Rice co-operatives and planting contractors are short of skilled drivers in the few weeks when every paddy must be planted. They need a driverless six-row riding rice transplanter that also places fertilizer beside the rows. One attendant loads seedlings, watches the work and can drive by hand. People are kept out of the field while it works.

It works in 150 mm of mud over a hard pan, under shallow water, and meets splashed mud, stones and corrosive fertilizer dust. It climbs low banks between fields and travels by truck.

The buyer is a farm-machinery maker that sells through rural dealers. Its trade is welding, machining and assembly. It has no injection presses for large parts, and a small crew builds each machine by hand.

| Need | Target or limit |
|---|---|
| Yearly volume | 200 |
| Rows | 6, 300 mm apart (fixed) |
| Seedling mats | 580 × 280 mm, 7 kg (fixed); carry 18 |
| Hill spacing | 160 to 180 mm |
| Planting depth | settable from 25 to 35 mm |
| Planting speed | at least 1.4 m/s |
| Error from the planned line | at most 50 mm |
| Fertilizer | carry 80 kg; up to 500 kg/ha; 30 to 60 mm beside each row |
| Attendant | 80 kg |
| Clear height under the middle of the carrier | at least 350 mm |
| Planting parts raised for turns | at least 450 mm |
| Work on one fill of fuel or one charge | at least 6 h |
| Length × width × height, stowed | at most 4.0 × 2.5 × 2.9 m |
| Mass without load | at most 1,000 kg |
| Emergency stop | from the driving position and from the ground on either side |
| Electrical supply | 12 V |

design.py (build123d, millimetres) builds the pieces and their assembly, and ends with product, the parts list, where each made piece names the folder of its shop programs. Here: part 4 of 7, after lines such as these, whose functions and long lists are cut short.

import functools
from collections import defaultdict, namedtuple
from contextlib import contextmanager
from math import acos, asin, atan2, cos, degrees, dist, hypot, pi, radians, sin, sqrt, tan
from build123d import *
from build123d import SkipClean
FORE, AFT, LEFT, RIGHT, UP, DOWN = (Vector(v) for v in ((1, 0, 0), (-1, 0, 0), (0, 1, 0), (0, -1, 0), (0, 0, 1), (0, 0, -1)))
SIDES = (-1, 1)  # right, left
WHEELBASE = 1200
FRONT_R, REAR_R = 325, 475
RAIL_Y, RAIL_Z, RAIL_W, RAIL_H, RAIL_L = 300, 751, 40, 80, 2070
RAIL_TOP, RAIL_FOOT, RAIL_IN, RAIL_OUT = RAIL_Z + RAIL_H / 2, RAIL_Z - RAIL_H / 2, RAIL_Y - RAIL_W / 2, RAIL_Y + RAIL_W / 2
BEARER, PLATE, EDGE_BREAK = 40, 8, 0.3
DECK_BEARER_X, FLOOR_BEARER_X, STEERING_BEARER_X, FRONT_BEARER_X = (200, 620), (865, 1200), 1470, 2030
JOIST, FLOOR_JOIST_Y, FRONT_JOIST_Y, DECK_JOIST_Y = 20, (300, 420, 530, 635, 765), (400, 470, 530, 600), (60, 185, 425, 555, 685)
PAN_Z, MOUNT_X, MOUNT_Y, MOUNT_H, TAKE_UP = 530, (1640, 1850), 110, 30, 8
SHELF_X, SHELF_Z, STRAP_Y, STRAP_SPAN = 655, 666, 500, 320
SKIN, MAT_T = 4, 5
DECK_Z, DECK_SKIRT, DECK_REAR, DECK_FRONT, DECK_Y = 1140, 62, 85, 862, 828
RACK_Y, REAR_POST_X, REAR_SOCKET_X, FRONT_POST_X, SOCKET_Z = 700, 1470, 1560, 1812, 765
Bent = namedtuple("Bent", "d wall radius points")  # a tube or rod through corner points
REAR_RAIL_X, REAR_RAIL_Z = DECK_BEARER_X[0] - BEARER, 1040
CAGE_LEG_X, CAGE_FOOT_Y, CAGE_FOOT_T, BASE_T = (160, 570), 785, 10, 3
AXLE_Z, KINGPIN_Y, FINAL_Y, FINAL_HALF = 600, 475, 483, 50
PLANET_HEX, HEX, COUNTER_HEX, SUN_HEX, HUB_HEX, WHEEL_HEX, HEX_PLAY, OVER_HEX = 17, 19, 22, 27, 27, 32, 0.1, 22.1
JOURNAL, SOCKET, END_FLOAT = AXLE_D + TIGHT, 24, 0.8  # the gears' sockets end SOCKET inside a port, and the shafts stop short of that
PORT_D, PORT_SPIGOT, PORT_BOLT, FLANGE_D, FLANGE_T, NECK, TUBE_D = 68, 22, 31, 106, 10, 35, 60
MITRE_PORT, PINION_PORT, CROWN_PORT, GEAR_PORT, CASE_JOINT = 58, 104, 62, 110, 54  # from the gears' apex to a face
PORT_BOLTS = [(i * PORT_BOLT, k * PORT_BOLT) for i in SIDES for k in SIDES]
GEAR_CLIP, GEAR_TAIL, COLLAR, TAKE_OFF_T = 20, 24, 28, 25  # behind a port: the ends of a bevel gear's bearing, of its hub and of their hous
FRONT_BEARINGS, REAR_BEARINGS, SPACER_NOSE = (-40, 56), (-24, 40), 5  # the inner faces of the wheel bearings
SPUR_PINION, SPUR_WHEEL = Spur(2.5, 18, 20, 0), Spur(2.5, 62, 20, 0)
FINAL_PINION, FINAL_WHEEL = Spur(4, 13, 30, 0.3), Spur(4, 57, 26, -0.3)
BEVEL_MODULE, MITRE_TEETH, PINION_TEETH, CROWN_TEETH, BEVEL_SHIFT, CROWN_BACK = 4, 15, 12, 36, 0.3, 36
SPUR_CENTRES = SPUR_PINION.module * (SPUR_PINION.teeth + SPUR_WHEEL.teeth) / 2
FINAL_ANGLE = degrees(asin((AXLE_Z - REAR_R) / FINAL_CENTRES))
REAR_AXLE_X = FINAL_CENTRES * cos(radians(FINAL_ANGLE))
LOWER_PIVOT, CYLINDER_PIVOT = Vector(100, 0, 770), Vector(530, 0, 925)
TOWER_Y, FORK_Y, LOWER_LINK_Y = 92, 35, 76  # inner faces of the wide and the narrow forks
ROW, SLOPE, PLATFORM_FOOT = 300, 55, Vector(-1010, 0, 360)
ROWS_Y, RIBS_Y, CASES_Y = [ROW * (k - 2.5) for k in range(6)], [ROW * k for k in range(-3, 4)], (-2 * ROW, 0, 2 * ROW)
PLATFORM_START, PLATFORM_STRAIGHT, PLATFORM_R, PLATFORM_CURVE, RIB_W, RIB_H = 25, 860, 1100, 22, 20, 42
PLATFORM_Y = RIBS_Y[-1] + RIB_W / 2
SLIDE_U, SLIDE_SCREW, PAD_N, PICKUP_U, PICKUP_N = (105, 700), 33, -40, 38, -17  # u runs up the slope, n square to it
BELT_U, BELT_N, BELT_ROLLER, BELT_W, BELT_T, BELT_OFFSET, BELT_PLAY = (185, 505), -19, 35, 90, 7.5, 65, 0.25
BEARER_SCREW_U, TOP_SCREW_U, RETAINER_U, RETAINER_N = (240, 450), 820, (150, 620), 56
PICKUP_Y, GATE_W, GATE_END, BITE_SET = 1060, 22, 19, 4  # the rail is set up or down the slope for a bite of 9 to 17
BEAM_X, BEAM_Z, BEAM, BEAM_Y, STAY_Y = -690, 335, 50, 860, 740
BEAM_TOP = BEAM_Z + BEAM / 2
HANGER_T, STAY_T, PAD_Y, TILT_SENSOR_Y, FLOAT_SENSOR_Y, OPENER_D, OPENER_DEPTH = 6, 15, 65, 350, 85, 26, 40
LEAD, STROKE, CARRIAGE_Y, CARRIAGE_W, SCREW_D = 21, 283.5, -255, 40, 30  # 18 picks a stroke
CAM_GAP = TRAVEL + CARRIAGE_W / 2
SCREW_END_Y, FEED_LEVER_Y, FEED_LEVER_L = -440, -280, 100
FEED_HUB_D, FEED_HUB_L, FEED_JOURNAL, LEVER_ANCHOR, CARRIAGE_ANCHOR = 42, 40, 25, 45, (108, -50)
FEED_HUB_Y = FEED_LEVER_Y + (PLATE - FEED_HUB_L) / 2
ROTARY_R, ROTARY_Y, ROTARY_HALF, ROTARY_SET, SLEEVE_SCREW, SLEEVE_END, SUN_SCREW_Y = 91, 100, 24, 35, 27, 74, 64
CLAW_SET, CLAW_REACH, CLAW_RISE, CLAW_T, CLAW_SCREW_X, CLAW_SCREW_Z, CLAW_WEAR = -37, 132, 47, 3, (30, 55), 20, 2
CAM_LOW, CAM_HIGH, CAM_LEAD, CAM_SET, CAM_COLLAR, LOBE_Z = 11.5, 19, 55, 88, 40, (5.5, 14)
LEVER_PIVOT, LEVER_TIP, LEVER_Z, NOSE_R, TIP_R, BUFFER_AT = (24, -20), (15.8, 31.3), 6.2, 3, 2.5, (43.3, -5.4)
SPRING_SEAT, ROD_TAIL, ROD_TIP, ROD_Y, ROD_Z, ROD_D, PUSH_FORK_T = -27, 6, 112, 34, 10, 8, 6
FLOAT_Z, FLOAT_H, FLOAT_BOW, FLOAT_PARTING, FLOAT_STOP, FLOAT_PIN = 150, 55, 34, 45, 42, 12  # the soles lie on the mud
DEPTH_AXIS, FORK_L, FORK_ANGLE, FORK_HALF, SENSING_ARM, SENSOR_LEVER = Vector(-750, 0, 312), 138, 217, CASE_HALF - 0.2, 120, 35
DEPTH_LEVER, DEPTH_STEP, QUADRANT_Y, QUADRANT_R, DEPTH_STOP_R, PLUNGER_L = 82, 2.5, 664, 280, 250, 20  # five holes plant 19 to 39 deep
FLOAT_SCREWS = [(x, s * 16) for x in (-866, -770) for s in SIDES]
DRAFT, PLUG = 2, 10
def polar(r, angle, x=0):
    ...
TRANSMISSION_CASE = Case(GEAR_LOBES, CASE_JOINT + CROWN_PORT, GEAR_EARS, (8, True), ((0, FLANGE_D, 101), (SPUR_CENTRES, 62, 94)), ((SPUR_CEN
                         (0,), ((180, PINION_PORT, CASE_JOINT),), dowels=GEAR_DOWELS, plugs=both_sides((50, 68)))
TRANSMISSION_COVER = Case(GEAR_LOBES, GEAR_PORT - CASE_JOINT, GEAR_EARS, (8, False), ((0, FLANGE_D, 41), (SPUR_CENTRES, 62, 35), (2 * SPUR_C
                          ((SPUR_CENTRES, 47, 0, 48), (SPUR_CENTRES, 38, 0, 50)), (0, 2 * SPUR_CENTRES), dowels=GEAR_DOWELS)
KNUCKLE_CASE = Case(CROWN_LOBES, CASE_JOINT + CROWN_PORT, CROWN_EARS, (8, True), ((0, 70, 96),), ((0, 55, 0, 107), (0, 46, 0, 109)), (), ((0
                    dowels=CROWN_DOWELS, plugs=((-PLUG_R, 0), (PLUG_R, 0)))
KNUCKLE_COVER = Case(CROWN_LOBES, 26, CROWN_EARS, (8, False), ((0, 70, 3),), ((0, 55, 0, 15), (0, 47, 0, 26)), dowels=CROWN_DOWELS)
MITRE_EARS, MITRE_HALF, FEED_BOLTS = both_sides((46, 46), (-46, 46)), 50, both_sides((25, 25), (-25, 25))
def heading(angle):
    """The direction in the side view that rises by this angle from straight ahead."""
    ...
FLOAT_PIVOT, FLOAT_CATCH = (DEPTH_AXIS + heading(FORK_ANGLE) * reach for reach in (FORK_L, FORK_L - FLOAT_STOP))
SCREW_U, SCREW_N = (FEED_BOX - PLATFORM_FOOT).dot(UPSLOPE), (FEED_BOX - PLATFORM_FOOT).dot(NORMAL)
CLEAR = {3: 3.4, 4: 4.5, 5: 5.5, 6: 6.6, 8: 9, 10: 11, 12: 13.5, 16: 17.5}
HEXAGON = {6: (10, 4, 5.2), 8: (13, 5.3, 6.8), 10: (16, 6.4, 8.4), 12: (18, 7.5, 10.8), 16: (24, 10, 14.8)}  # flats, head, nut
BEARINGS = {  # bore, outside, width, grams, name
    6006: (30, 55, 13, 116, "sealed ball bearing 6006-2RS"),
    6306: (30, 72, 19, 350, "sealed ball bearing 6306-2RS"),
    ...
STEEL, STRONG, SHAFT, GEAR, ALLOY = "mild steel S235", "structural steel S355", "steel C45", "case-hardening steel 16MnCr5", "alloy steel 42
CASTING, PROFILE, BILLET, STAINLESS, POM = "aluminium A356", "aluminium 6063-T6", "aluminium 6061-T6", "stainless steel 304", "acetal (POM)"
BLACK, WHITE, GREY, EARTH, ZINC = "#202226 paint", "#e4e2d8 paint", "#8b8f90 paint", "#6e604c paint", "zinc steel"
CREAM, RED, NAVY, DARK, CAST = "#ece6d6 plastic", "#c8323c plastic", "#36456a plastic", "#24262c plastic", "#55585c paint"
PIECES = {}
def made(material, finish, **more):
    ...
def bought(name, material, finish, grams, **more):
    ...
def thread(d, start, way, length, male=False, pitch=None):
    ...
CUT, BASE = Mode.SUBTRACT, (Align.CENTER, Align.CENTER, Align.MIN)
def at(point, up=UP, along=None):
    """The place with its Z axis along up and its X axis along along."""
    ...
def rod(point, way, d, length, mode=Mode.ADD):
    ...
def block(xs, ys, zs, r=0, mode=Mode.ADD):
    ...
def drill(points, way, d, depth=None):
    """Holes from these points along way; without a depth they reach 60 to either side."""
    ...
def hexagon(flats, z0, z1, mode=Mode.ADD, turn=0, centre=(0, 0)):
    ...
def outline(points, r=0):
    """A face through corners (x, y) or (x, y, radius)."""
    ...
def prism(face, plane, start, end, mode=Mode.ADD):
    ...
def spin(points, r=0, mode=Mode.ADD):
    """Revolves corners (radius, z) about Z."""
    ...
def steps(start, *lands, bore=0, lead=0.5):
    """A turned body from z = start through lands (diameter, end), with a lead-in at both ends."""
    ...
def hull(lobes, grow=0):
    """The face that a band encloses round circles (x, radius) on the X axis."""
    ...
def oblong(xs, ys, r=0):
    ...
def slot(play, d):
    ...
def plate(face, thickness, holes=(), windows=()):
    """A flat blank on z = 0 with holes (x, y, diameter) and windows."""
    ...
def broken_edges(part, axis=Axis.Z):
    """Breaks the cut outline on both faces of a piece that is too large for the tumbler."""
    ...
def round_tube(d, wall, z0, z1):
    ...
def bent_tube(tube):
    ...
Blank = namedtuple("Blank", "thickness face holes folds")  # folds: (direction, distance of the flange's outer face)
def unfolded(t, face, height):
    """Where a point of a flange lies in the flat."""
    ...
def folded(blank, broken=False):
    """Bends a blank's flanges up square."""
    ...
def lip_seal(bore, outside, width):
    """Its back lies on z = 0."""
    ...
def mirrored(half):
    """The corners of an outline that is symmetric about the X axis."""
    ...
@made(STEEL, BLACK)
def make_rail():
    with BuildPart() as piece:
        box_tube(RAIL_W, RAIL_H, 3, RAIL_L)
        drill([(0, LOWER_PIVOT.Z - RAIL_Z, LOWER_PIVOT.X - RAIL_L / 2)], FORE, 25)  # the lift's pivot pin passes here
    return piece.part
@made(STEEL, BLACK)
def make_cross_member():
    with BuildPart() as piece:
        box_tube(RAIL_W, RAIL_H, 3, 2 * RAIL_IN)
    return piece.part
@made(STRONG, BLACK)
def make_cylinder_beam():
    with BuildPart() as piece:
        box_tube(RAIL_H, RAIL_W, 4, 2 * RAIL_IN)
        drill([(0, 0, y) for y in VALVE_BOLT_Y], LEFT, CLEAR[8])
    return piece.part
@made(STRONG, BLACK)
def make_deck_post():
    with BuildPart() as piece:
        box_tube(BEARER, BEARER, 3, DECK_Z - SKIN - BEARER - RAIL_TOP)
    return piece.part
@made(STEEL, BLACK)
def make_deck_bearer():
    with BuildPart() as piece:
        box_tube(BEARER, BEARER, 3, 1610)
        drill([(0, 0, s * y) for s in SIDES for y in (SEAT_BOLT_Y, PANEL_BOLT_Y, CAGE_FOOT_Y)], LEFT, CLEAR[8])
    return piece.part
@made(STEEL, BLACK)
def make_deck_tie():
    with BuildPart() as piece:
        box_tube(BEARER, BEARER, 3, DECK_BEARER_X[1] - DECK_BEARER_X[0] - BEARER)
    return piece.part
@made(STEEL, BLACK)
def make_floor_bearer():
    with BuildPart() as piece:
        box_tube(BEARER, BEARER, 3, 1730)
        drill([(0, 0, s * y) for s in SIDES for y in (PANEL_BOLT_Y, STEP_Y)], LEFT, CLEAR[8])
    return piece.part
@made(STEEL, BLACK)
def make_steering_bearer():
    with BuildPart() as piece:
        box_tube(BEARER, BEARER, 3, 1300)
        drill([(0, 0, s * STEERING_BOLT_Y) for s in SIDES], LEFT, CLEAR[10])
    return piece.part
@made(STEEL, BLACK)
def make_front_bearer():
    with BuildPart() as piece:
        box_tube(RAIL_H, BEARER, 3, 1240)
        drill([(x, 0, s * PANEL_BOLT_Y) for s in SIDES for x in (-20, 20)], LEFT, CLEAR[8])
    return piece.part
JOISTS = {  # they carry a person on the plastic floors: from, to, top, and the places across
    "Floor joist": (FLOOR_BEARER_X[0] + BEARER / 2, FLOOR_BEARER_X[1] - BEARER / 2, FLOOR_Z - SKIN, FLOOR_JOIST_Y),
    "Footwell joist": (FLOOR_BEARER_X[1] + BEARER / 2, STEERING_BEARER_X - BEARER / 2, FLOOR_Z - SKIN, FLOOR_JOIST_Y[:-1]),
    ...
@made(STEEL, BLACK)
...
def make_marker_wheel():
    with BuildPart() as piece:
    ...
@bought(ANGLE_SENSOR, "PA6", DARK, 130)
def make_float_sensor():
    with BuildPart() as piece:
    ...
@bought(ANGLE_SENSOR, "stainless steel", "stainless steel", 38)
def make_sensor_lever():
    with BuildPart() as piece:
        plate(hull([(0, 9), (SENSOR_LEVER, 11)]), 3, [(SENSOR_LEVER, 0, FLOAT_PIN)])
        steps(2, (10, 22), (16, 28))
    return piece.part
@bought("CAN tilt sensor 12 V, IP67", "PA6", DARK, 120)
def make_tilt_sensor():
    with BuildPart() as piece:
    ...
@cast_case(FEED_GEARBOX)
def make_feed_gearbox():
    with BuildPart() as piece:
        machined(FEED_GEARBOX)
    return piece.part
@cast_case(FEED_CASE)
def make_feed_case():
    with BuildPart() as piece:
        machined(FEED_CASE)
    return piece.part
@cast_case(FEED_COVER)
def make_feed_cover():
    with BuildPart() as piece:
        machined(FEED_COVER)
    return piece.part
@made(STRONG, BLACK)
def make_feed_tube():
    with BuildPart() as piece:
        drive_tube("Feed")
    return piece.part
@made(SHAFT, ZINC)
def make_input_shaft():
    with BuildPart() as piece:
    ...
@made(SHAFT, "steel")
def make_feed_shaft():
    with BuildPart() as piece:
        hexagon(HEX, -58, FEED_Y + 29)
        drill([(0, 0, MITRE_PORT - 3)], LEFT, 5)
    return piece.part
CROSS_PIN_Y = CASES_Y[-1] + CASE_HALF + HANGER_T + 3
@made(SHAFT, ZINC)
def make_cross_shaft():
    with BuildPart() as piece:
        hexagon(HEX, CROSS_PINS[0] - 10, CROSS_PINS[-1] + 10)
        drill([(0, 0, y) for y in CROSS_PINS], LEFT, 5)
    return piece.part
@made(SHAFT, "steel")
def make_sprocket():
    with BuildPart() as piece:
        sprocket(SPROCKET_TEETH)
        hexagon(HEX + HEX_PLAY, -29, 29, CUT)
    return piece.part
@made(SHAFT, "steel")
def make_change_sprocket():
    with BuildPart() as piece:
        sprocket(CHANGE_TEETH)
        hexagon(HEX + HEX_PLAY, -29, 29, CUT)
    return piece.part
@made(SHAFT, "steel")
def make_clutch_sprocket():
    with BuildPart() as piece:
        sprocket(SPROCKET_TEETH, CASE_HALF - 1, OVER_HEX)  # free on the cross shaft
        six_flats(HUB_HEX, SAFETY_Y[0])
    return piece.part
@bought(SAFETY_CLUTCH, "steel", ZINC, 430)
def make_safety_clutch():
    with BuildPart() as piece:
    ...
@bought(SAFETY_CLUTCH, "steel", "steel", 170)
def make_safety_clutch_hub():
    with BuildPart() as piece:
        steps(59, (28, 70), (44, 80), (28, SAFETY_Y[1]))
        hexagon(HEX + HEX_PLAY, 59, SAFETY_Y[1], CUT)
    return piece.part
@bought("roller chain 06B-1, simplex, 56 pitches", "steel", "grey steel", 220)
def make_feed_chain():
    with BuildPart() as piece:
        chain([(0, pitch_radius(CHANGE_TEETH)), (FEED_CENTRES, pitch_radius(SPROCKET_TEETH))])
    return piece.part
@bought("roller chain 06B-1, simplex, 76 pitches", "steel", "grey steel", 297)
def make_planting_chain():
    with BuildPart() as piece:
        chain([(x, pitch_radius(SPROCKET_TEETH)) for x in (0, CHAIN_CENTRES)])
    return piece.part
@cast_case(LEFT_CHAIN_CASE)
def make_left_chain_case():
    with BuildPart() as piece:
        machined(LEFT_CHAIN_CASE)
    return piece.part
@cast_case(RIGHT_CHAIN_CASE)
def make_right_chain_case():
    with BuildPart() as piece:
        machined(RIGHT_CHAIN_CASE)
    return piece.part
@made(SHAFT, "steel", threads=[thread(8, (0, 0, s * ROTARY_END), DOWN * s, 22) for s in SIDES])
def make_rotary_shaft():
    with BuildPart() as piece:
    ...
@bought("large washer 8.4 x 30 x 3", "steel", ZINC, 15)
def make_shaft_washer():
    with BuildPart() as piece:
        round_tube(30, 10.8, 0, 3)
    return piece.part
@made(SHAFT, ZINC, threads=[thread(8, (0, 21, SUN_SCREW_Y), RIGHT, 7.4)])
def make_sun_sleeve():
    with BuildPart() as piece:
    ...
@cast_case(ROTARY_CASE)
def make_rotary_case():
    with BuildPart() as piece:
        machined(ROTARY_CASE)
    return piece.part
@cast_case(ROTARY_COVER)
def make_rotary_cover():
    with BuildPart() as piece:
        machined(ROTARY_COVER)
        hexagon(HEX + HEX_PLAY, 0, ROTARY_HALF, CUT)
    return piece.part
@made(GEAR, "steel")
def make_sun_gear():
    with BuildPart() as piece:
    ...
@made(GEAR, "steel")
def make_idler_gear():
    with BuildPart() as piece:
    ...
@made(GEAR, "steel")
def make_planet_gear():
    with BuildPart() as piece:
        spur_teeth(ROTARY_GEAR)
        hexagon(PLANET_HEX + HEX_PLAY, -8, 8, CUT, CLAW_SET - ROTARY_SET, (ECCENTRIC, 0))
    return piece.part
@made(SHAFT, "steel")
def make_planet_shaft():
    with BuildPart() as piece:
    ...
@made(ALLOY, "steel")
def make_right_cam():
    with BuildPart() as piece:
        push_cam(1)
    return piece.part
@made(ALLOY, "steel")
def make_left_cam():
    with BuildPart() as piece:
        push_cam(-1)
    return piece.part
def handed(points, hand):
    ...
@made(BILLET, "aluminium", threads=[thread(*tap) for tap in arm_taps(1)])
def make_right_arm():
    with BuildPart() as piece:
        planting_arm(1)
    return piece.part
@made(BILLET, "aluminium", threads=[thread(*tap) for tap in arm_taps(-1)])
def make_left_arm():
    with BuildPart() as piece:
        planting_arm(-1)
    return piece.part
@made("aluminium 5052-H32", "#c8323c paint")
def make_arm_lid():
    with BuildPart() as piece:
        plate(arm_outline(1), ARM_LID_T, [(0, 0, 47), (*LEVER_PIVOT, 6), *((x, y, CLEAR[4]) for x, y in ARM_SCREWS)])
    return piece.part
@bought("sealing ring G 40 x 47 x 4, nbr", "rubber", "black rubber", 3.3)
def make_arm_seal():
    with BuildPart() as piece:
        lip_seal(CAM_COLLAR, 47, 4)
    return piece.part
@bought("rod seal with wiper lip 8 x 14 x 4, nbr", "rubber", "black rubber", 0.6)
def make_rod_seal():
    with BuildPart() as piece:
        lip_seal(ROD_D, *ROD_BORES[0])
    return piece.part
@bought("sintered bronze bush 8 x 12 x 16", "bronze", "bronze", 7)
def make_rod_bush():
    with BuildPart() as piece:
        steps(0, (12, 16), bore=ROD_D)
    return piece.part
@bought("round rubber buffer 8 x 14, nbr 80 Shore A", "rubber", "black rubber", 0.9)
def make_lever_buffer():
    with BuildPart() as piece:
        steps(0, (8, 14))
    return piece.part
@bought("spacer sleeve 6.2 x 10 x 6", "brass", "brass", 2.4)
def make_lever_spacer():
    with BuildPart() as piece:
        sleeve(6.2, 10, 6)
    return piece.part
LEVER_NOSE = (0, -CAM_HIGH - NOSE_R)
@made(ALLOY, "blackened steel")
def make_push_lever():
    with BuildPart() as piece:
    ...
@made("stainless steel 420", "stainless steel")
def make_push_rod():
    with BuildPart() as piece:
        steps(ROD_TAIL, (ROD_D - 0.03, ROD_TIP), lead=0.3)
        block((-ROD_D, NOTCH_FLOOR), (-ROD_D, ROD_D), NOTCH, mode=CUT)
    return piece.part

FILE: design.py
@made(STAINLESS, "stainless steel")
def make_push_fork():
    with BuildPart() as piece:
        top = CLAW_RISE - CLAW_T - ROD_Y - 0.5  # it slides under the claw, which keeps it from turning
        plate(outline(mirrored([(-7.5, 7.5, 7), (top, 7.5, 1)])), PUSH_FORK_T, [(0, 0, ROD_D - 0.06)])
    return piece.part


def lever_fall(centre, radius):
    """The angle by which the lever falls from the cam's dwell onto one of the cam's circles."""
    cam, nose = (Vector(p) - Vector(LEVER_PIVOT) for p in (centre, LEVER_NOSE))
    return cam.get_angle(nose) - degrees(acos((cam.length ** 2 + nose.length ** 2 - (radius + NOSE_R) ** 2) / (2 * cam.length * nose.length)))


def rod_travel(fall):
    return LEVER_PIVOT[0] + (Vector(LEVER_TIP) - Vector(LEVER_PIVOT)).rotate(Axis.Z, -fall).X - LEVER_TIP[0]


FULL_FALL = lever_fall((0, 0), CAM_LOW)
PART_FALL = lever_fall(polar((CAM_HIGH - CAM_LOW) / 2, ROTARY_SET - CAM_SET - CLAW_SET + CAM_LEAD), (CAM_HIGH + CAM_LOW) / 2)  # the rear arm's lever stands on the rise


@made("spring steel", "steel")
def make_cocked_spring():
    with BuildPart() as piece:
        round_tube(7.8, 1.1, 0, ROD_TAIL - SPRING_SEAT)
    return piece.part


@made("spring steel", "steel")
def make_released_spring():
    with BuildPart() as piece:
        round_tube(7.8, 1.1, 0, ROD_TAIL - SPRING_SEAT + rod_travel(PART_FALL))
    return piece.part


@made("stainless steel 420", "stainless steel")
def make_claw():
    with BuildPart() as piece:
        tang = CLAW_SCREW_Z - ROD_Z
        prong = [(CLAW_REACH - 25, 7), (CLAW_REACH, 6.5), (CLAW_REACH, 4.5), (CLAW_REACH - 45, 2.5, 1.5)]
        corners = [(22, -4, 2), (22, tang + 6, 2), (63, tang + 6, 3), (68, 7, 3), *prong, *handed(prong, -1)[::-1], (74, -7, 3), (66, -4, 3)]
        plate(outline(corners), CLAW_T, windows=[Pos(x, tang) * slot(CLAW_WEAR, CLEAR[4]) for x in CLAW_SCREW_X])
    return piece.part


# ================================================================ floats
def float_form(inset):
    """A ski with a raised bow, shoulders that smooth the mud ahead of two rows, and a tail that runs between them."""
    sole = [(-1040, inset), (-690, inset, 200 - inset), (-555, 1.5 * FLOAT_BOW + inset)]
    deck = [(-555, 1.5 * FLOAT_BOW + FLOAT_H - inset), (-700, FLOAT_H - inset, 100 + inset), (-1040, FLOAT_H - inset)]
    with BuildPart() as form:
        with BuildSketch(Plane.XY.offset(FLOAT_PARTING)):
            add(outline(mirrored([(-1030, 110, 50), (-870, 110, 60), (-800, 164, 60), (-600, 164, 90)])))
            if inset:
                offset(amount=-inset)
        extrude(amount=FLOAT_H + 10, both=True, taper=DRAFT)
        prism(outline(sole + deck), Plane.XZ, -200, 200, Mode.INTERSECT)
        for side, radius in ((-1, 12), (1, 8)):
            skin_faces = [face for face in form.faces() if side * face.normal_at().Z > 0.5]
            fillet([edge for edge in form.edges() if sum(edge in face.edges() for face in skin_faces) == 1], radius - inset)
    return form.part


@made("HDPE", "#a39c88 plastic")
def make_float():
    with BuildPart() as piece:
        add(float_form(0))
        add(float_form(5), mode=CUT)
        drill([(x, y, FLOAT_H) for x, y in FLOAT_SCREWS], DOWN, 3.6, 8)
    return piece.part


def float_bracket_blank():
    """A channel with holes for the pivot, for the pin that limits the swing, and for the sensor's link."""
    half = FORK_HALF - PLATE - 0.4
    eyes = [(p.X, unfolded(3, half, p.Z - FLOAT_Z - FLOAT_H), d) for p, d in ((FLOAT_PIVOT, FLOAT_PIN + 0.2), (FLOAT_CATCH, 2 * FLOAT_PIN), (FLOAT_PIVOT + FORE * SENSING_ARM, FLOAT_PIN + 0.2))]
    (x0, low, _), (x1, high, _), (x2, _, _) = eyes
    edge = [(x0 - 18, low + 14, 8), (x1 - 12, high + 19, 14), (x1 + 14, high + 19, 14), (x1 + 48, low + 14, 20), (x2 + 14, low + 14, 10)]
    return Blank(3, outline(mirrored(edge)), mirrored(eyes) + [(x, y, 5.5) for x, y in FLOAT_SCREWS], [(LEFT, half), (RIGHT, half)])


@made(STEEL, ZINC)
def make_float_bracket():
    with BuildPart() as piece:
        folded(float_bracket_blank())
    return piece.part


@made(SHAFT, ZINC)
def make_float_pin():
    with BuildPart() as piece:
        link_pin(FLOAT_PIN, 2 * FORK_HALF)
    return piece.part


SENSOR_LINK_T, SENSOR_GRIP = 4, 7.4


@made(SHAFT, ZINC)
def make_sensor_pin():
    with BuildPart() as piece:
        link_pin(FLOAT_PIN, SENSOR_GRIP)
    return piece.part


@made(STEEL, ZINC)
def make_sensor_link():
    with BuildPart() as piece:
        eye = hull([(0, 11)])  # as long as the fork and parallel to it, so that the depth setting leaves the reading alone
        plate(oblong((0, FORK_L), (-5, 5)) + [eye, Pos(FORK_L, 0) * eye], SENSOR_LINK_T, [(x, 0, FLOAT_PIN + 0.2) for x in (0, FORK_L)])
    return piece.part


@made(STRONG, GREY)
def make_float_arm():
    with BuildPart() as piece:
        plate(hull([(0, 20), (FORK_L, 13)]), PLATE, [(x, 0, FLOAT_PIN) for x in (FORK_L - FLOAT_STOP, FORK_L)])
        hexagon(HEX + 2 * HEX_PLAY, 0, PLATE, CUT)
    return piece.part


@made(STEEL, GREY)
def make_fork_tube():
    with BuildPart() as piece:
        round_tube(30, 3, PLATE - FORK_HALF, FORK_HALF - PLATE)
    return piece.part


DEPTH_LEVER_Y = QUADRANT_Y + HANGER_T + 0.5 + PLUNGER_L  # its outer face


@made(STRONG, ZINC)
def make_depth_shaft():
    with BuildPart() as piece:
        hexagon(HEX, -CROSS_PIN_Y - 10, DEPTH_LEVER_Y + 5)
        drill([(0, 0, s * CROSS_PIN_Y) for s in SIDES], LEFT, 5)
    return piece.part


@made(STRONG, ZINC, threads=[thread(10, (QUADRANT_R, 0, 0), UP, PLATE)])
def make_depth_lever():
    with BuildPart() as piece:
        plate(hull([(0, 20), (QUADRANT_R + 90, 11)]), PLATE, [(DEPTH_STOP_R, 0, 8), (QUADRANT_R, 0, 10)])
        hexagon(HEX + 2 * HEX_PLAY, 0, PLATE, CUT, FORK_ANGLE - DEPTH_LEVER)
    return piece.part

@made(STEEL, GREY)
def make_depth_quadrant():
    with BuildPart() as piece:
        x, z = BEAM_X - DEPTH_AXIS.X, BEAM_TOP - DEPTH_AXIS.Z
        head = [(*polar(r, DEPTH_LEVER + a), 8) for r, a in ((QUADRANT_R + 16, -9), (QUADRANT_R + 16, 9), (DEPTH_STOP_R - 16, 9))]
        with BuildSketch(mode=Mode.PRIVATE) as track:
            SlotArc(Edge.make_three_point_arc(*(polar(DEPTH_STOP_R, DEPTH_LEVER + k * DEPTH_STEP) for k in (-2, 0, 2))), 8.6)
        plate(outline([(x - 19, z), (x + 19, z), *head]), HANGER_T, [(*polar(QUADRANT_R, DEPTH_LEVER + k * DEPTH_STEP), 6.2) for k in range(-2, 3)], [track.sketch])
    return piece.part


PLUNGER = "sprung indexing plunger M10, pin 6 x 6, with knob"


@bought(PLUNGER, "stainless steel", "stainless steel", 12, threads=[thread(10, (0, 0, 0), DOWN, PLUNGER_L, True)])
def make_plunger_body():
    with BuildPart() as piece:
        rod((0, 0, 0), DOWN, 10, PLUNGER_L)
        hexagon(12, 0, 7)
        drill([(0, 0, 0)], UP, 6.06)
        drill([(0, 0, -3)], UP, 8.1, 8)
    return piece.part


@bought(PLUNGER, "PA6", DARK, 17)
def make_plunger_knob():
    with BuildPart() as piece:
        steps(-PLUNGER_L - 6, (6, -3), (8, -1), (6, 7), (12, 17), (25, 27), lead=1)
    return piece.part


# ================================================================ seedling platform: x runs up the slope and z square to it
def platform_band(start, low, high):
    """The side view of a strip that lies between two heights over the platform and follows its curved top."""
    def curve(n, share):
        x, y = polar(PLATFORM_R + n, 90 - PLATFORM_CURVE * share, PLATFORM_STRAIGHT)
        return (x, y - PLATFORM_R)
    with BuildSketch() as band:
        with BuildLine():
            Polyline(curve(low, 0), (start, low), (start, high), curve(high, 0))
            for n in (low, high):
                ThreePointArc(*(curve(n, share) for share in (0, 0.5, 1)))
            Line(curve(low, 1), curve(high, 1))
        make_face()
    return band.sketch


BELTS_Y = [y + s * BELT_OFFSET for y in ROWS_Y for s in SIDES]
RIB_SCREW_U = (SLIDE_U[0] + SLIDE_SCREW, SLIDE_U[1] + SLIDE_SCREW, TOP_SCREW_U)
CARRIAGE_SCREWS = [(SLIDE_U[0], CARRIAGE_Y + s * 11) for s in SIDES]


def platform_windows():
    end = sqrt((BELT_ROLLER / 2 + BELT_T + BELT_PLAY) ** 2 - BELT_N ** 2)  # the windows guide the belts, and their ends scrape the soil off
    belts = [oblong((BELT_U[0] - end, BELT_U[1] + end), (y - BELT_W / 2 - BELT_PLAY, y + BELT_W / 2 + BELT_PLAY)) for y in BELTS_Y]
    lever = oblong((BELT_U[0] - 14, BELT_U[0] + 14), (FEED_HUB_Y - FEED_HUB_L / 2 - 3, FEED_HUB_Y + FEED_HUB_L / 2 + 3), 3)
    return [*belts, lever, oblong((SLIDE_U[0] - 10, SLIDE_U[0] + 10), (CARRIAGE_Y - 22, CARRIAGE_Y + 22), 8)]


PLATFORM_SCREWS = [(u, y) for u in RIB_SCREW_U for y in RIBS_Y] + [(u, y) for u in BEARER_SCREW_U for y in RIBS_Y[::3]]


def rib(height):
    """A lane divider that stands on the platform and runs out toward both ends."""
    prism(platform_band(PLATFORM_START, SKIN, height), Plane.XY, 0, RIB_W)
    prism(outline([(0, 18), (130, 100), (0, 100)]), Plane.XY, 0, RIB_W, CUT)
    tip = Pos(PLATFORM_STRAIGHT, -PLATFORM_R) * Rot(0, 0, -PLATFORM_CURVE) * Pos(0, PLATFORM_R)
    prism(tip * outline([(10, 18), (10, 100), (-190, 100)]), Plane.XY, 0, RIB_W, CUT)
    drill([(u, SKIN, RIB_W / 2) for u in RIB_SCREW_U + BEARER_SCREW_U], LEFT, 3.8, 22)


@made("ASA", "white plastic")
def make_platform_floor():
    with BuildPart() as piece:
        prism(platform_band(PLATFORM_START, 0, SKIN), Plane.XZ, -PLATFORM_Y, PLATFORM_Y)
        extrude([w.face() for w in platform_windows()], SKIN, dir=UP, mode=CUT)
        drill(PLATFORM_SCREWS, UP, 5.5, SKIN)
    return piece.part


@made("ASA", RED)
def make_lane_rib():
    with BuildPart() as piece:
        rib(RIB_H)
    return piece.part


@made("ASA", RED)
def make_side_board():
    with BuildPart() as piece:
        rib(2 * RIB_H)
        for u in RETAINER_U:  # the retainer drops into these slots
            prism(oblong((u - 4.2, u + 4.2), (RETAINER_N - 4, 120), 4), Plane.XY, 0, RIB_W, CUT)
    return piece.part


SLIDE_SECTION = [(-24, 0), (42, 0), (42, -3), (24, -3), (24, -26), (12.3, -26), (12.3, -23), (21, -23), (21, -3), (-21, -3), (-21, -23), (-12.3, -23), (-12.3, -26), (-24, -26)]
PICKUP_SECTION = [(-4, 28), (0, 28), (0, 4), (GATE_END + 1, 4), (GATE_END + 1, -1), (60, -1), (60, -9), (-4, -9)]


def pickup_gate(y):
    return oblong((-20, GATE_END), (y - GATE_W / 2, y + GATE_W / 2), 4.2)


@made(PROFILE, "aluminium")
def make_slide_rail():
    with BuildPart() as piece:
        prism(outline(SLIDE_SECTION), Plane.XZ, -PLATFORM_Y, PLATFORM_Y)
        broken_edges(piece, Axis.Y)
        drill([(SLIDE_SCREW, y, 0) for y in RIBS_Y], DOWN, 5.5, 3)
        drill([(0, y, 0) for _, y in CARRIAGE_SCREWS], DOWN, CLEAR[6], 3)
    return piece.part


@made(PROFILE, "aluminium", threads=[thread(8, (PICKUP_U, c + s * PAD_Y, -9), UP, 8) for c in CASES_Y[::2] for s in SIDES])
def make_pickup_rail():
    with BuildPart() as piece:
        prism(outline(PICKUP_SECTION), Plane.XZ, -PICKUP_Y, PICKUP_Y)
        broken_edges(piece, Axis.Y)
        for y in ROWS_Y:
            prism(pickup_gate(y), Plane.XY, -10, 30, CUT)
        drill([(PICKUP_U, c + s * PAD_Y, -9) for c in CASES_Y[::2] for s in SIDES], UP, 8, 8)
    return piece.part


def shoe(d):
    """The rail lies on its top, and has 2 of play under its rim."""
    steps(PAD_N + PLATE, (18, -21), (d, -3.1), bore=CLEAR[8])
    drill([(0, 0, -13)], UP, 15, 10)


@made(POM, "white plastic")
def make_slide_shoe():
    with BuildPart() as piece:
        shoe(40)
    return piece.part


@made(POM, "white plastic")
def make_floating_shoe():
    with BuildPart() as piece:
        shoe(36)  # the upper rail is free by 3 each way along the slope
    return piece.part


@made(POM, DARK)
def make_roller_bearer():
    with BuildPart() as piece:
        plate(outline([(BELT_U[0] - 28, 0), (BELT_U[1] + 28, 0), (BELT_U[1] + 28, -38, 12), (BELT_U[0] - 28, -38, 12)]), RIB_W, [(u, BELT_N, 16) for u in BELT_U])
        drill([(u, 0, RIB_W / 2) for u in BEARER_SCREW_U], RIGHT, 5.5, 38)
    return piece.part


@made(POM, DARK)
def make_roller_strut():
    with BuildPart() as piece:
        plate(oblong((BELT_U[0] + 8, BELT_U[1] - 8), (-38, 0)), RIB_W)  # it holds the rollers apart against the belts' pull
        drill([(u, BELT_N, 0) for u in BELT_U], UP, BELT_ROLLER + 0.6)
        drill([(u, 0, RIB_W / 2) for u in BEARER_SCREW_U], RIGHT, 5.5, 38)
    return piece.part


ROLLER_END, SOCKET_Y = PLATFORM_Y - RIB_W - 3.3, FEED_HUB_L / 2 + 3.3


@made(STAINLESS, "stainless steel")
def make_belt_roller():
    with BuildPart() as piece:
        round_tube(BELT_ROLLER, 1.5, -ROLLER_END, ROLLER_END)
    return piece.part


@made(STAINLESS, "stainless steel")
def make_long_feed_roller():
    with BuildPart() as piece:
        round_tube(BELT_ROLLER, 1.5, FEED_HUB_Y + SOCKET_Y, ROLLER_END)
    return piece.part


@made(STAINLESS, "stainless steel")
def make_short_feed_roller():
    with BuildPart() as piece:
        round_tube(BELT_ROLLER, 1.5, -ROLLER_END, FEED_HUB_Y - SOCKET_Y)
    return piece.part


@made(STAINLESS, "stainless steel")
def make_roller_socket():
    with BuildPart() as piece:
        steps(-30, (BELT_ROLLER - 3.3, 0), (BELT_ROLLER, 3), bore=FEED_JOURNAL - 0.04)
    return piece.part


@made(GEAR, "steel")
def make_clutch_journal():
    with BuildPart() as piece:
        steps(-SOCKET_Y - 30, (FEED_JOURNAL, SOCKET_Y + 30), lead=1)
    return piece.part


@made(STAINLESS, "stainless steel")
def make_roller_stub():
    with BuildPart() as piece:
        steps(-16, (BELT_ROLLER - 3.3, 0), (BELT_ROLLER, 3), (15.8, 22))
    return piece.part


@bought("studded seedling feed belt 90 x 742, fitted with 1 % of stretch", "rubber", "black rubber", 380)
def make_feed_belt():
    with BuildPart() as piece:
        lobes = [(u, BELT_ROLLER / 2) for u in BELT_U]
        prism(hull(lobes, BELT_T), Plane.XZ, -BELT_W / 2, BELT_W / 2)
        prism(hull(lobes), Plane.XZ, -BELT_W / 2, BELT_W / 2, CUT)
    return piece.part


@bought("drawn-cup roller clutch with two bearings HFL2530, 25 x 32 x 30", "steel", "steel", 44)
def make_one_way_clutch():
    with BuildPart() as piece:
        round_tube(32, 3.51, -15, 15)  # its sprung rollers stand 0.02 inside the shaft's size
    return piece.part


@bought("sealing ring G 25 x 32 x 4, nbr", "rubber", "black rubber", 1.3)
def make_clutch_seal():
    with BuildPart() as piece:
        lip_seal(FEED_JOURNAL, 32, 4)
    return piece.part


@made(STRONG, ZINC)
def make_clutch_hub():
    with BuildPart() as piece:
        Cylinder(FEED_HUB_D / 2, FEED_HUB_L)
        drill([(0, 0, 0)], UP, 31.97)  # N7
    return piece.part


@made(STEEL, ZINC)
def make_feed_lever():
    with BuildPart() as piece:
        plate(hull([(0, 15), (FEED_LEVER_L, 9)]), PLATE, [(0, 0, FEED_HUB_D), (LEVER_ANCHOR, 0, 6), (FEED_LEVER_L, 0, 8)])
    return piece.part


@bought("grooved pin with neck DIN 1469 C, 6 x 30", "steel", ZINC, 6.3)
def make_spring_anchor():
    with BuildPart() as piece:
        steps(0, (6, 25), (4, 27), (6, 30))
    return piece.part


RETURN_HOOK = 3.2
RETURN_SPRING_L = dist(CARRIAGE_ANCHOR, (BELT_U[0], BELT_N - LEVER_ANCHOR)) - 2 * RETURN_HOOK


@made(STAINLESS, "stainless steel")
def make_return_spring():
    with BuildPart() as piece:
        round_tube(10, 1.2, 0, RETURN_SPRING_L)
    return piece.part


@made(STRONG, ZINC)
def make_striker():
    with BuildPart() as piece:
        rod((0, 0, 0), UP, 8, 60)
    return piece.part


@made(SHAFT, ZINC)
def make_feed_cam():
    with BuildPart() as piece:
        plate(hull([(0, 21), (60, 6)]), 12, [(0, 0, SCREW_D + 0.2)])
        drill([(0, 0, 6)], LEFT, 5)
    return piece.part


GROOVE_W, GROOVE_DEPTH, SCREW_SOCKET, TURN_RELIEF = 5, 3.5, 60, 2
PAWL_D, PAWL_T, PAWL_ROOT, PAWL_END, PAWL_R, PAWL_ANGLE, PAWL_SCREW = 24, 3.6, 15.3, 35, 12.2, 15, 18


def screw_turns():
    """Where the two grooves join: the way that each turn faces, and the place of the flat that eases its inner corner."""
    return [(LEFT * -s, -CARRIAGE_Y + s * (STROKE / 2 - TURN_RELIEF)) for s in SIDES]


def pawl_blade():
    """Long enough to bridge a crossing of the grooves, and pointed enough to pass their turns."""
    return outline(mirrored([(-11.6, 0.3), (-3, PAWL_T / 2), (3, PAWL_T / 2), (11.6, 0.3)]))


@made(SHAFT, "blackened steel")
def make_reversing_screw():
    with BuildPart() as piece:
        start, root = -CARRIAGE_Y - STROKE / 2, SCREW_D / 2 - GROOVE_DEPTH
        steps(MITRE_PORT - PORT_SPIGOT, (JOURNAL, MITRE_PORT - 8), (SCREW_D, -SCREW_END_Y - 2.2), (19.95, -SCREW_END_Y + 12))
        drill([(0, 0, 0)], UP, HEX, SCREW_SOCKET + 6)
        hexagon(HEX + HEX_PLAY, 0, SCREW_SOCKET, CUT, -SLOPE)
        drill([(0, 0, -CARRIAGE_Y + s * (CAM_GAP + 6)) for s in SIDES], Vector(polar(1, 90 - SLOPE)), 5)
        for way, z in screw_turns():
            block((-SCREW_D, SCREW_D), sorted((way.Y * root, way.Y * SCREW_D)), (z - GROOVE_W / 2, z + GROOVE_W / 2), mode=CUT)
        for left, floor in ((False, root + 0.02), (True, root + 0.04)):
            section = Plane.XZ * oblong((floor, SCREW_D / 2 + 1), (-GROOVE_W / 2, GROOVE_W / 2)).face()
            half_turn = Edge.make_helix(LEAD, LEAD / 2, root, lefthand=left)
            helix = Wire([half_turn.rotate(Axis.Z, 180 * k).translate(UP * k * LEAD / 2) for k in range(round(2 * STROKE / LEAD))])
            add(Solid.sweep(section, helix, is_frenet=True).rotate(Axis.Z, 90).translate(UP * start), mode=CUT, clean=False)
    return piece.part


def carriage_outline():
    """An eye round the screw, a stop for the feed lever, and an arm that reaches into the lower slide rail."""
    u, n, stop = SCREW_U, SCREW_N, BELT_U[0] - 4
    return outline([(SLIDE_U[0] - 11, -3), (SLIDE_U[0] + 11, -3), (SLIDE_U[0] + 11, -42, 12), (stop, -105, 5), (stop, n + 25, 9), (u + PAWL_END, n + 25, 2),
                    (u + PAWL_END, n - 25, 2), (u - 25, n - 25, 14), (u - 32, -118, 12), (SLIDE_U[0] - 11, -55, 12)])


@made(BILLET, "aluminium", threads=[thread(6, (SCREW_U, SCREW_N - 25, 0), LEFT, 10), *(thread(6, (SLIDE_U[0], -3, s * 11), RIGHT, 18) for s in SIDES),
                                    *(thread(5, (SCREW_U + PAWL_END, SCREW_N + s * PAWL_SCREW, 0), AFT, 13) for s in SIDES)])
def make_carriage():
    with BuildPart() as piece:
        prism(carriage_outline(), Plane.XY, -CARRIAGE_W / 2, CARRIAGE_W / 2)
        drill([(SCREW_U, SCREW_N, 0)], UP, SCREW_D + 0.1)
        drill([(SCREW_U, SCREW_N, 0)], FORE, PAWL_D, PAWL_END)
        drill([(SCREW_U + PAWL_END, SCREW_N + s * PAWL_SCREW, 0) for s in SIDES], AFT, 5, 13)
        drill([(SLIDE_U[0], -3, s * 11) for s in SIDES], RIGHT, 6, 18)
        drill([(SCREW_U, SCREW_N, 0)], RIGHT, 6, 25)  # grease for the screw and the pawl
        drill([CARRIAGE_ANCHOR], UP, 6)
    return piece.part


@made(ALLOY, "steel")
def make_pawl():
    with BuildPart() as piece:
        steps(PAWL_ROOT - 1, (PAWL_D - 0.08, PAWL_END - 0.2), lead=0.3)
        split(bisect_by=Plane.XY.offset(PAWL_ROOT))
        prism(pawl_blade(), Plane.XY, 6, PAWL_ROOT)
        drill([(0, 0, 0)], LEFT, 2 * PAWL_R)
    return piece.part


@made(STEEL, ZINC)
def make_pawl_cap():
    with BuildPart() as piece:
        plate(oblong((-24, 24), (-15, 15), 5), 3, [(s * PAWL_SCREW, 0, CLEAR[5]) for s in SIDES])
    return piece.part


@made(STAINLESS, "stainless steel", threads=[thread(8, (0, 0, s * (PLATFORM_Y + 10)), DOWN * s, 20, True) for s in SIDES])
def make_retainer_rod():
    with BuildPart() as piece:
        rod((0, 0, -PLATFORM_Y - 10), UP, 8, 2 * PLATFORM_Y + 20)
    return piece.part


RETAINER = Bent(5, 0, 20, [(660, -50, 0), (40, -50, 0), (40, 50, 0), (660, 50, 0)])


@made(STAINLESS, "stainless steel")
def make_mat_retainer():
    with BuildPart() as piece:
        bent_tube(RETAINER)
    return piece.part


@bought("rice seedling mat 280 wide, one and the rest of another", "foam", "#3f8a1c plastic", 9000, prop=True)
def make_seedling_mat():
    with BuildPart() as piece:
        block((0, 790), (-139.8, 139.8), (6, 30))  # it stands on the lip of the pickup rail
        for u0, u1 in ((2, 37), (60, RETAINER_U[0] - 4.2), (RETAINER_U[0] + 4.2, RETAINER_U[1] - 4.2), (RETAINER_U[1] + 4.2, 790)):
            count = round((u1 - u0) / 20)
            tips = [(u1 - (u1 - u0) * k / count, 205 - 28 * (k % 2) - 5 * (k % 3)) for k in range(count + 1)]
            for y0, y1 in ((-136, -54), (-46, 46), (54, 136)):
                prism(outline([(u0, 29), (u1, 29), *tips]), Plane.XZ, y0, y1)
    return piece.part


# ================================================================ standard parts
@functools.cache
def make_bolt(d, length):
    with BuildPart() as piece:
        hexagon(HEXAGON[d][0], 0, HEXAGON[d][1])
        rod((0, 0, 0), DOWN, d, length)
    return piece.part


@functools.cache
def make_cap_screw(d, length):
    with BuildPart() as piece:
        rod((0, 0, 0), UP, {3: 5.5, 4: 7, 5: 8.5, 6: 10, 8: 13}[d], d)
        rod((0, 0, 0), DOWN, d, length)
        hexagon({3: 2.5, 4: 3, 5: 4, 6: 5, 8: 6}[d], 0.45 * d, d, CUT)
    return piece.part


@functools.cache
def make_set_screw(d, length):
    with BuildPart() as piece:
        rod((0, 0, 0), DOWN, d, length)
        hexagon(d / 2, -3, 0, CUT)
    return piece.part


@functools.cache
def make_tapping_screw(d, length):
    with BuildPart() as piece:
        spin([(0, -length), (0.5, -length), (d / 2, 0.8 * d - length), (d / 2, 0), (0.95 * d, 0), (0.95 * d, 2.3), (3, 4), (0, 4)])
    return piece.part


@functools.cache
def make_nut(d):
    with BuildPart() as piece:
        hexagon(HEXAGON[d][0], 0, HEXAGON[d][2])
        rod((0, 0, HEXAGON[d][2]), UP, 0.87 * HEXAGON[d][0], 0.3 * d)  # nylon insert
        drill([(0, 0, 0)], UP, d)
    return piece.part


@functools.cache
def make_dowel(d, length):
    with BuildPart() as piece:
        steps(0, (d, length))
    return piece.part


@functools.cache
def make_spring_pin(d, length):
    with BuildPart() as piece:
        round_tube(d, d / 5, -length / 2, length / 2)
    return piece.part


@functools.cache
def make_bearing_ring(number, outer):
    """The outer ring carries the seals, which stand back from its faces, and the balls or rollers."""
    bore, outside, width = BEARINGS[number][:3]
    r0, r1, r2, r3 = (bore / 2 + share * (outside - bore) / 2 for share in (0, 0.28, 0.75, 1))

    def race(play):
        return [(r1 + play - depth, width / 2 + s * (width / 5 - play)) for s, depth in ((1, 0), (1, 1), (-1, 1), (-1, 0))]

    with BuildPart() as piece:
        if outer:
            spin([(r3, 0), (r3, width), (r2, width), (r2, width - 0.4), (r1 + 0.03, width - 0.4), *race(0.03), (r1 + 0.03, 0.4), (r2, 0.4), (r2, 0)])
        else:
            spin([(r0, 0), (r0, width), (r1, width), *race(0), (r1, 0)])
    return piece.part


# ================================================================ fitting: each copy's place, body, joins and turn in the order
PLACES, BODIES, JOINS, ORDER = defaultdict(list), defaultdict(list, carrier=[]), [], [[]]
JOINTS, LOOPS, COUPLES, FOLLOWERS, SPRINGS, STOPS = [], [], [], [], [], []
NAMED = {}  # copies that drives and couples refer to


def axis_of(place):
    return Plane(place).z_dir


def step(names, way, travel):
    """way is the direction that a piece comes from, a list of moves from its place outward, or how it is put on in place."""
    how = {"in_place": way} if isinstance(way, str) else {"path": way} if isinstance(way, list) else {"from": way, "travel": travel}
    ORDER[-1].append({"put": names, **(how if ORDER[-1] else {})})


def copy(piece, place, body, **joins):
    PLACES[piece].append(place)
    name = f"{piece}-{len(PLACES[piece])}"
    BODIES[body].append(name)
    for kind, others in joins.items():
        JOINS.extend([name, other, kind] for other in ([others] if isinstance(others, str) else others))
    return name


def fit(piece, place, body="carrier", way=None, travel=150, **joins):
    name = copy(piece, place, body, **joins)
    step([name], axis_of(place) if way is None else way, travel)
    return name


@contextmanager
def built_aside(name, way=UP, travel=300):
    ORDER.append([])
    yield
    group = {"group": name, "steps": ORDER.pop()}
    step(["@" + name], way, travel)
    ORDER[-1].insert(-1, group)


FLIP = Rot(180, 0, 0)

def nut(d, place, body="carrier", way=None):
    PIECES[f"Nut M{d}"] = {"bought": f"ISO7040 M{d}"}
    return fit(f"Nut M{d}", place, body, way, 2 * d + 6)


def bolt(d, length, place, body="carrier", grip=None, kind="Bolt", way=None):
    """A bolt, with a lock nut behind it if its grip is given; in tapped metal it is set with thread locker."""
    standard = {"Bolt": "ISO4017", "Cap screw": "ISO4762", "Set screw": "ISO4026"}[kind]
    PIECES[f"{kind} M{d}x{length}"] = {"bought": f"{standard} M{d}x{length}"}
    name = fit(f"{kind} M{d}x{length}", place, body, way, length + 2)
    if grip:
        nut(d, place * Pos(0, 0, -grip) * FLIP, body)
    return name


def cap_screw(d, length, place, body="carrier", grip=None):
    return bolt(d, length, place, body, grip, "Cap screw")


def tapping_screw(length, place, body):
    PIECES[f"Tapping screw {length}"] = {"bought": f"TAPPING 4.8x{length}"}
    fit(f"Tapping screw {length}", place, body, travel=length + 2)


def dowel(d, length, place, body, seat, way=None):
    PIECES[f"Dowel {d}x{length}"] = {"bought": f"ISO2338 {d}x{length}"}
    return fit(f"Dowel {d}x{length}", place, body, way, length + 2, press=seat)


def spring_pin(place, z, body, seat, d=5, length=28, side=1):
    """A cross pin along the Y axis of a place."""
    PIECES[f"Spring pin {d}x{length}"] = {"bought": f"spring pin ISO 8752 {d} x {length}", "material": "spring steel", "finish": ZINC, "grams": round(d * d * length / 250, 1)}
    return fit(f"Spring pin {d}x{length}", place * Pos(0, 0, z) * Rot(-90 * side, 0, 0), body, travel=length + 8, press=seat)


def nipple(point, way, body):
    fit("Grease nipple", at(point, way), body, travel=8)


def bearing(number, place, outer, inner, way=None):
    """outer and inner: the body of each ring, and the copy that it is pressed into or onto, if that is there already."""
    bore, outside, width, grams, name = BEARINGS[number]
    names = []
    for ring, (body, *seat), share in (("outer", outer, 0.7), ("inner", inner, 0.3)):
        piece = f"Bearing {number} {ring}"
        PIECES[piece] = {"bought": f"{name}, {bore} x {outside} x {width}", "material": "bearing steel", "finish": "steel", "grams": round(grams * share)}
        names.append(copy(piece, place, body, press=seat))
    step(names, axis_of(place) if way is None else way, 200)
    return names


def hinge(name, on, point, axis, limits=None, **more):
    JOINTS.append({"name": name, "type": "hinge", "on": on, "moves": name, "at": point, "axis": axis, **({"range": limits} if limits else {}), **more})


def slide(name, on, point, axis, limits):
    JOINTS.append({"name": name, "type": "slide", "on": on, "moves": name, "at": point, "axis": axis, "range": limits})


def couple(follows, drive, ratio, follower, driver, **more):
    COUPLES.append({"follows": follows, "drive": drive, **({"ratio": ratio} if ratio else {}), "between": [follower, driver], **more})


def meshing(angle, gear, mate, toward):
    """The angle at which a spur gear's mate stands, if it lies in the direction toward."""
    return toward + 180 - (angle - toward) * gear.teeth / mate.teeth + 180 / mate.teeth


def upright(y, thickness):
    """The place of a plate that is drawn in the side view, with its middle at y."""
    return at((0, y + thickness / 2, 0), RIGHT)


# ---------------------------------------------------------------- chassis
def weld_chassis():
    rails = {s: None for s in SIDES}
    rails[-1] = fit("Rail", at((RAIL_L / 2, -RAIL_Y, RAIL_Z), FORE))
    cross = fit("Cross member", at((DECK_BEARER_X[0], 0, RAIL_Z), LEFT), way=UP, weld=rails[-1])
    rails[1] = fit("Rail", at((RAIL_L / 2, RAIL_Y, RAIL_Z), FORE), way=LEFT, weld=cross)
    under_floor = [fit(piece, at((x, 0, RAIL_TOP + BEARER / 2), LEFT), way=UP, weld=rails.values())
                   for piece, x in (*(("Floor bearer", x) for x in FLOOR_BEARER_X), ("Steering bearer", STEERING_BEARER_X), ("Front bearer", FRONT_BEARER_X))]
    top = DECK_Z - SKIN - BEARER
    posts = [[fit("Deck post", at((x, s * RAIL_Y, (RAIL_TOP + top) / 2)), weld=rails[s]) for s in SIDES] for x in DECK_BEARER_X]
    beam = fit("Cylinder beam", at((DECK_BEARER_X[1], 0, CYLINDER_PIVOT.Z), LEFT), way=FORE, weld=posts[1])
    bearers = [fit("Deck bearer", at((x, 0, top + BEARER / 2), LEFT), way=UP, weld=pair) for x, pair in zip(DECK_BEARER_X, posts)]
    for (piece, (x0, x1, z, places)), ends in zip(JOISTS.items(), (*zip(under_floor, under_floor[1:]), bearers, bearers[1:])):
        for y in (s * y for y in places for s in SIDES):
            fit(piece, at(((x0 + x1) / 2, y, z - JOIST / 2), FORE), way=UP, weld=ends)
    fit("Engine pan", at((0, 0, PAN_Z)), way=DOWN, weld=rails.values())
    for s in SIDES:
        out = LEFT * s
        fit("Deck tie", at((sum(DECK_BEARER_X) / 2, s * RAIL_Y, top + BEARER / 2), FORE), way=UP, weld=bearers)
        drop = fit("Rear rail post", at((REAR_RAIL_X, s * CAGE_FOOT_Y, REAR_RAIL_Z + 35)), way=AFT, weld=bearers[0])
        fit("Rear rail", at((0, 0, REAR_RAIL_Z), UP * s), way=AFT, weld=drop)
        fit("Tower plate", upright(s * (TOWER_Y + PLATE / 2), PLATE), way=AFT, weld=[cross, bearers[0]])
        fit("Cylinder lug", Pos(CYLINDER_PIVOT) * upright(s * (FORK_Y + PLATE / 2), PLATE), way=AFT, weld=beam)
        for x in (REAR_AXLE_X, WHEELBASE):
            fit("Axle hanger", Pos(x, 0, AXLE_Z) * upright(s * RAIL_Y, PLATE), way=DOWN, weld=rails[s])
        fit("Shelf", at((SHELF_X, s * STRAP_Y, SHELF_Z), UP, AFT * s), way=out, weld=rails[s])
        for piece, x in (("Rear socket", REAR_SOCKET_X), ("Front socket", FRONT_POST_X)):
            arm = fit("Side arm", at((x, s * (RACK_Y + 30 + RAIL_OUT) / 2, SOCKET_Z - BEARER / 2), out), weld=rails[s])
            fit(piece, at((x, s * RACK_Y, SOCKET_Z)), weld=arm)


# ---------------------------------------------------------------- axles
HAND = {-1: "right", 1: "left"}
CROWN_CLOCK = 180 / CROWN_TEETH  # a gap of the crown wheel faces its pinion
COUNTER_CLOCK = meshing(CROWN_CLOCK, SPUR_WHEEL, SPUR_PINION, 0)
INPUT_CLOCK = meshing(COUNTER_CLOCK, SPUR_WHEEL, SPUR_PINION, 0)
REAR_CLOCK = meshing(-90, FINAL_PINION, FINAL_WHEEL, 180 + FINAL_ANGLE)
SPUR_RATIO, BEVEL_RATIO, FINAL_RATIO = SPUR_WHEEL.teeth / SPUR_PINION.teeth, CROWN_TEETH / PINION_TEETH, FINAL_WHEEL.teeth / FINAL_PINION.teeth
FRONT_AXLE, REAR_AXLE = Vector(WHEELBASE, 0, AXLE_Z), Vector(REAR_AXLE_X, 0, AXLE_Z)


def port_bolts(port, body="carrier", extra=0):
    for x, y in PORT_BOLTS:
        bolt(8, 25 + extra, port * Pos(x, y, FLANGE_T + extra), body)


def port_bearing(port, flange, body, turning):
    return bearing(6006, port * Pos(0, 0, -PORT_SPIGOT), (body, flange), (turning,), -axis_of(port))[1]


def port_gear(piece, port, distance, along, flange, body, turning, shaft=None):
    """A bevel gear is clipped into its two-row bearing, and both are pressed into the nose of a flange. Shims for the mesh are left out."""
    out = axis_of(port)
    place = at(port.position - out * distance, out, along)
    with built_aside(f"{piece.lower()} {len(PLACES[piece]) + 1}", -out):
        gear = fit(piece, place, turning)
        if shaft:
            spring_pin(place, MITRE_PORT - 3, turning, fit(shaft, place, turning))
        bearing("DU3058", port * Pos(0, 0, -PORT_SPIGOT), (body, flange), (turning, gear))
        fit("Gear circlip", port * Pos(0, 0, GEAR_CLIP + 0.05), turning, travel=100)
    return gear


def case_dowels(case, place, seat, body="carrier"):
    length = 2 * case.ear_h - 4
    for x, y in case.dowels:
        dowel(case.screw[0], length, place * Pos(x, y, -length / 2), body, seat)


def case_plugs(case, place, *pieces, body="carrier"):
    """The cases of the wheel drive run in gear oil, with a drain below and a filler above; the others are packed with grease."""
    for piece, (x, y) in zip(pieces, case.plugs):
        fit(piece, place * Pos(x, y, case.depth), body, travel=12)


def case_screws(case, place, body="carrier"):
    """The case is closed on liquid gasket."""
    size = case.screw[0]
    for x, y in case.ears:
        cap_screw(size, {5: 20, 6: 20, 8: 25}[size], place * Pos(x, y, case.ear_h), body)


def weld_tube(name, port, flanges, lug=None, clock=None):
    """A tube with a flange at each end. Gives the far port and both flanges."""
    far = at(port.position + axis_of(port) * TUBE_SPAN[name], -axis_of(port), Plane(port).x_dir if clock is None else heading(clock))
    tube = fit(f"{name} tube", port)
    if lug:
        fit("Axle lug", lug, way=axis_of(port), weld=tube)
    return far, [fit(piece, p, way=-axis_of(p), weld=tube) for piece, p in zip(flanges, (port, far))]


def axle_lug(axle, s):
    return Pos(axle) * upright(s * (RAIL_Y + PLATE), PLATE)


def mitre_cover(place, body):
    fit("Mitre cover", place * FLIP, body)
    for x, y in MITRE_EARS:
        bolt(6, 16, place * FLIP * Pos(x, y, 4), body)


def build_transmission():
    counter, joint = FRONT_AXLE + FORE * SPUR_CENTRES, FRONT_AXLE + LEFT * CASE_JOINT
    axle, lay = at(FRONT_AXLE, LEFT, heading(CROWN_CLOCK)), at(counter, LEFT, heading(COUNTER_CLOCK))
    case = fit("Transmission case", at(joint, RIGHT))
    with built_aside("countershaft", LEFT):
        shaft = fit("Countershaft", lay, "countershaft")
        bearing("NJ204", lay * Pos(0, 0, -54), ("carrier", case), ("countershaft", shaft), RIGHT)
        pinion = fit("Spur pinion", lay * Pos(0, 0, 52), "countershaft")
        spring_pin(lay, 36, "countershaft", shaft)
    NAMED["differential"] = fit("Differential", axle, "front axle", travel=200)
    NAMED["front crown"] = fit("Crown wheel", axle, "front axle")
    wheel = fit("Axle gear", axle * Pos(0, 0, 52), "front axle")
    fit("Gear spacer", axle, "front axle")
    NAMED["counter gear"] = fit("Counter gear", lay * Pos(0, 0, 76), "countershaft")
    ring = bearing("NJ204", lay * Pos(0, 0, 88), ("carrier",), ("countershaft", shaft))[0]
    case_dowels(TRANSMISSION_CASE, at(joint, LEFT), case)
    case_plugs(TRANSMISSION_CASE, at(joint, RIGHT), "Oil plug", "Breather plug")
    fit("Transmission cover", at(joint, LEFT), press=ring)
    case_screws(TRANSMISSION_COVER, at(joint, LEFT))
    hinge("front axle", "carrier", FRONT_AXLE, LEFT)
    hinge("countershaft", "carrier", counter, LEFT)
    couple("countershaft", "front axle", -SPUR_RATIO, pinion, wheel)


def build_knuckle(s):
    """The case that steers, with the crown wheel and the wheel's shaft."""
    out, centre, knuckle, wheel = LEFT * s, Vector(WHEELBASE, s * KINGPIN_Y, FRONT_R), f"{HAND[s]} knuckle", f"{HAND[s]} front wheel"
    axle, cover = at(centre, out, heading(90 + CROWN_CLOCK)), at(centre + out * CASE_JOINT, out, UP)
    case = fit("Knuckle case", cover * FLIP, knuckle)
    with built_aside(f"{wheel} shaft", out):
        NAMED[wheel] = shaft = fit("Front wheel shaft", axle, wheel)
        fit("Crown spacer", axle * Pos(0, 0, FRONT_BEARINGS[0]), wheel, -out)
        bearing(6006, axle * Pos(0, 0, FRONT_BEARINGS[0]) * FLIP, (knuckle, case), (wheel, shaft))
        crown = fit("Crown wheel", axle, wheel, travel=200)
        fit("Thrust spacer", axle * Pos(0, 0, FRONT_BEARINGS[1]) * FLIP, wheel, out)
        ring = bearing(6006, axle * Pos(0, 0, FRONT_BEARINGS[1]), (knuckle,), (wheel, shaft))[0]
    case_dowels(KNUCKLE_CASE, cover, case, knuckle)
    case_plugs(KNUCKLE_CASE, cover * FLIP, "Oil plug", "Oil plug", body=knuckle)
    lid = fit("Knuckle cover", cover, knuckle, press=ring)
    case_screws(KNUCKLE_COVER, cover, knuckle)
    fit("Wheel seal", cover * Pos(0, 0, KNUCKLE_COVER.depth) * FLIP, knuckle, out, press=lid)
    hinge(knuckle, "carrier", centre + UP * 170, UP, [-45, 45])
    hinge(wheel, knuckle, centre, LEFT)
    return crown
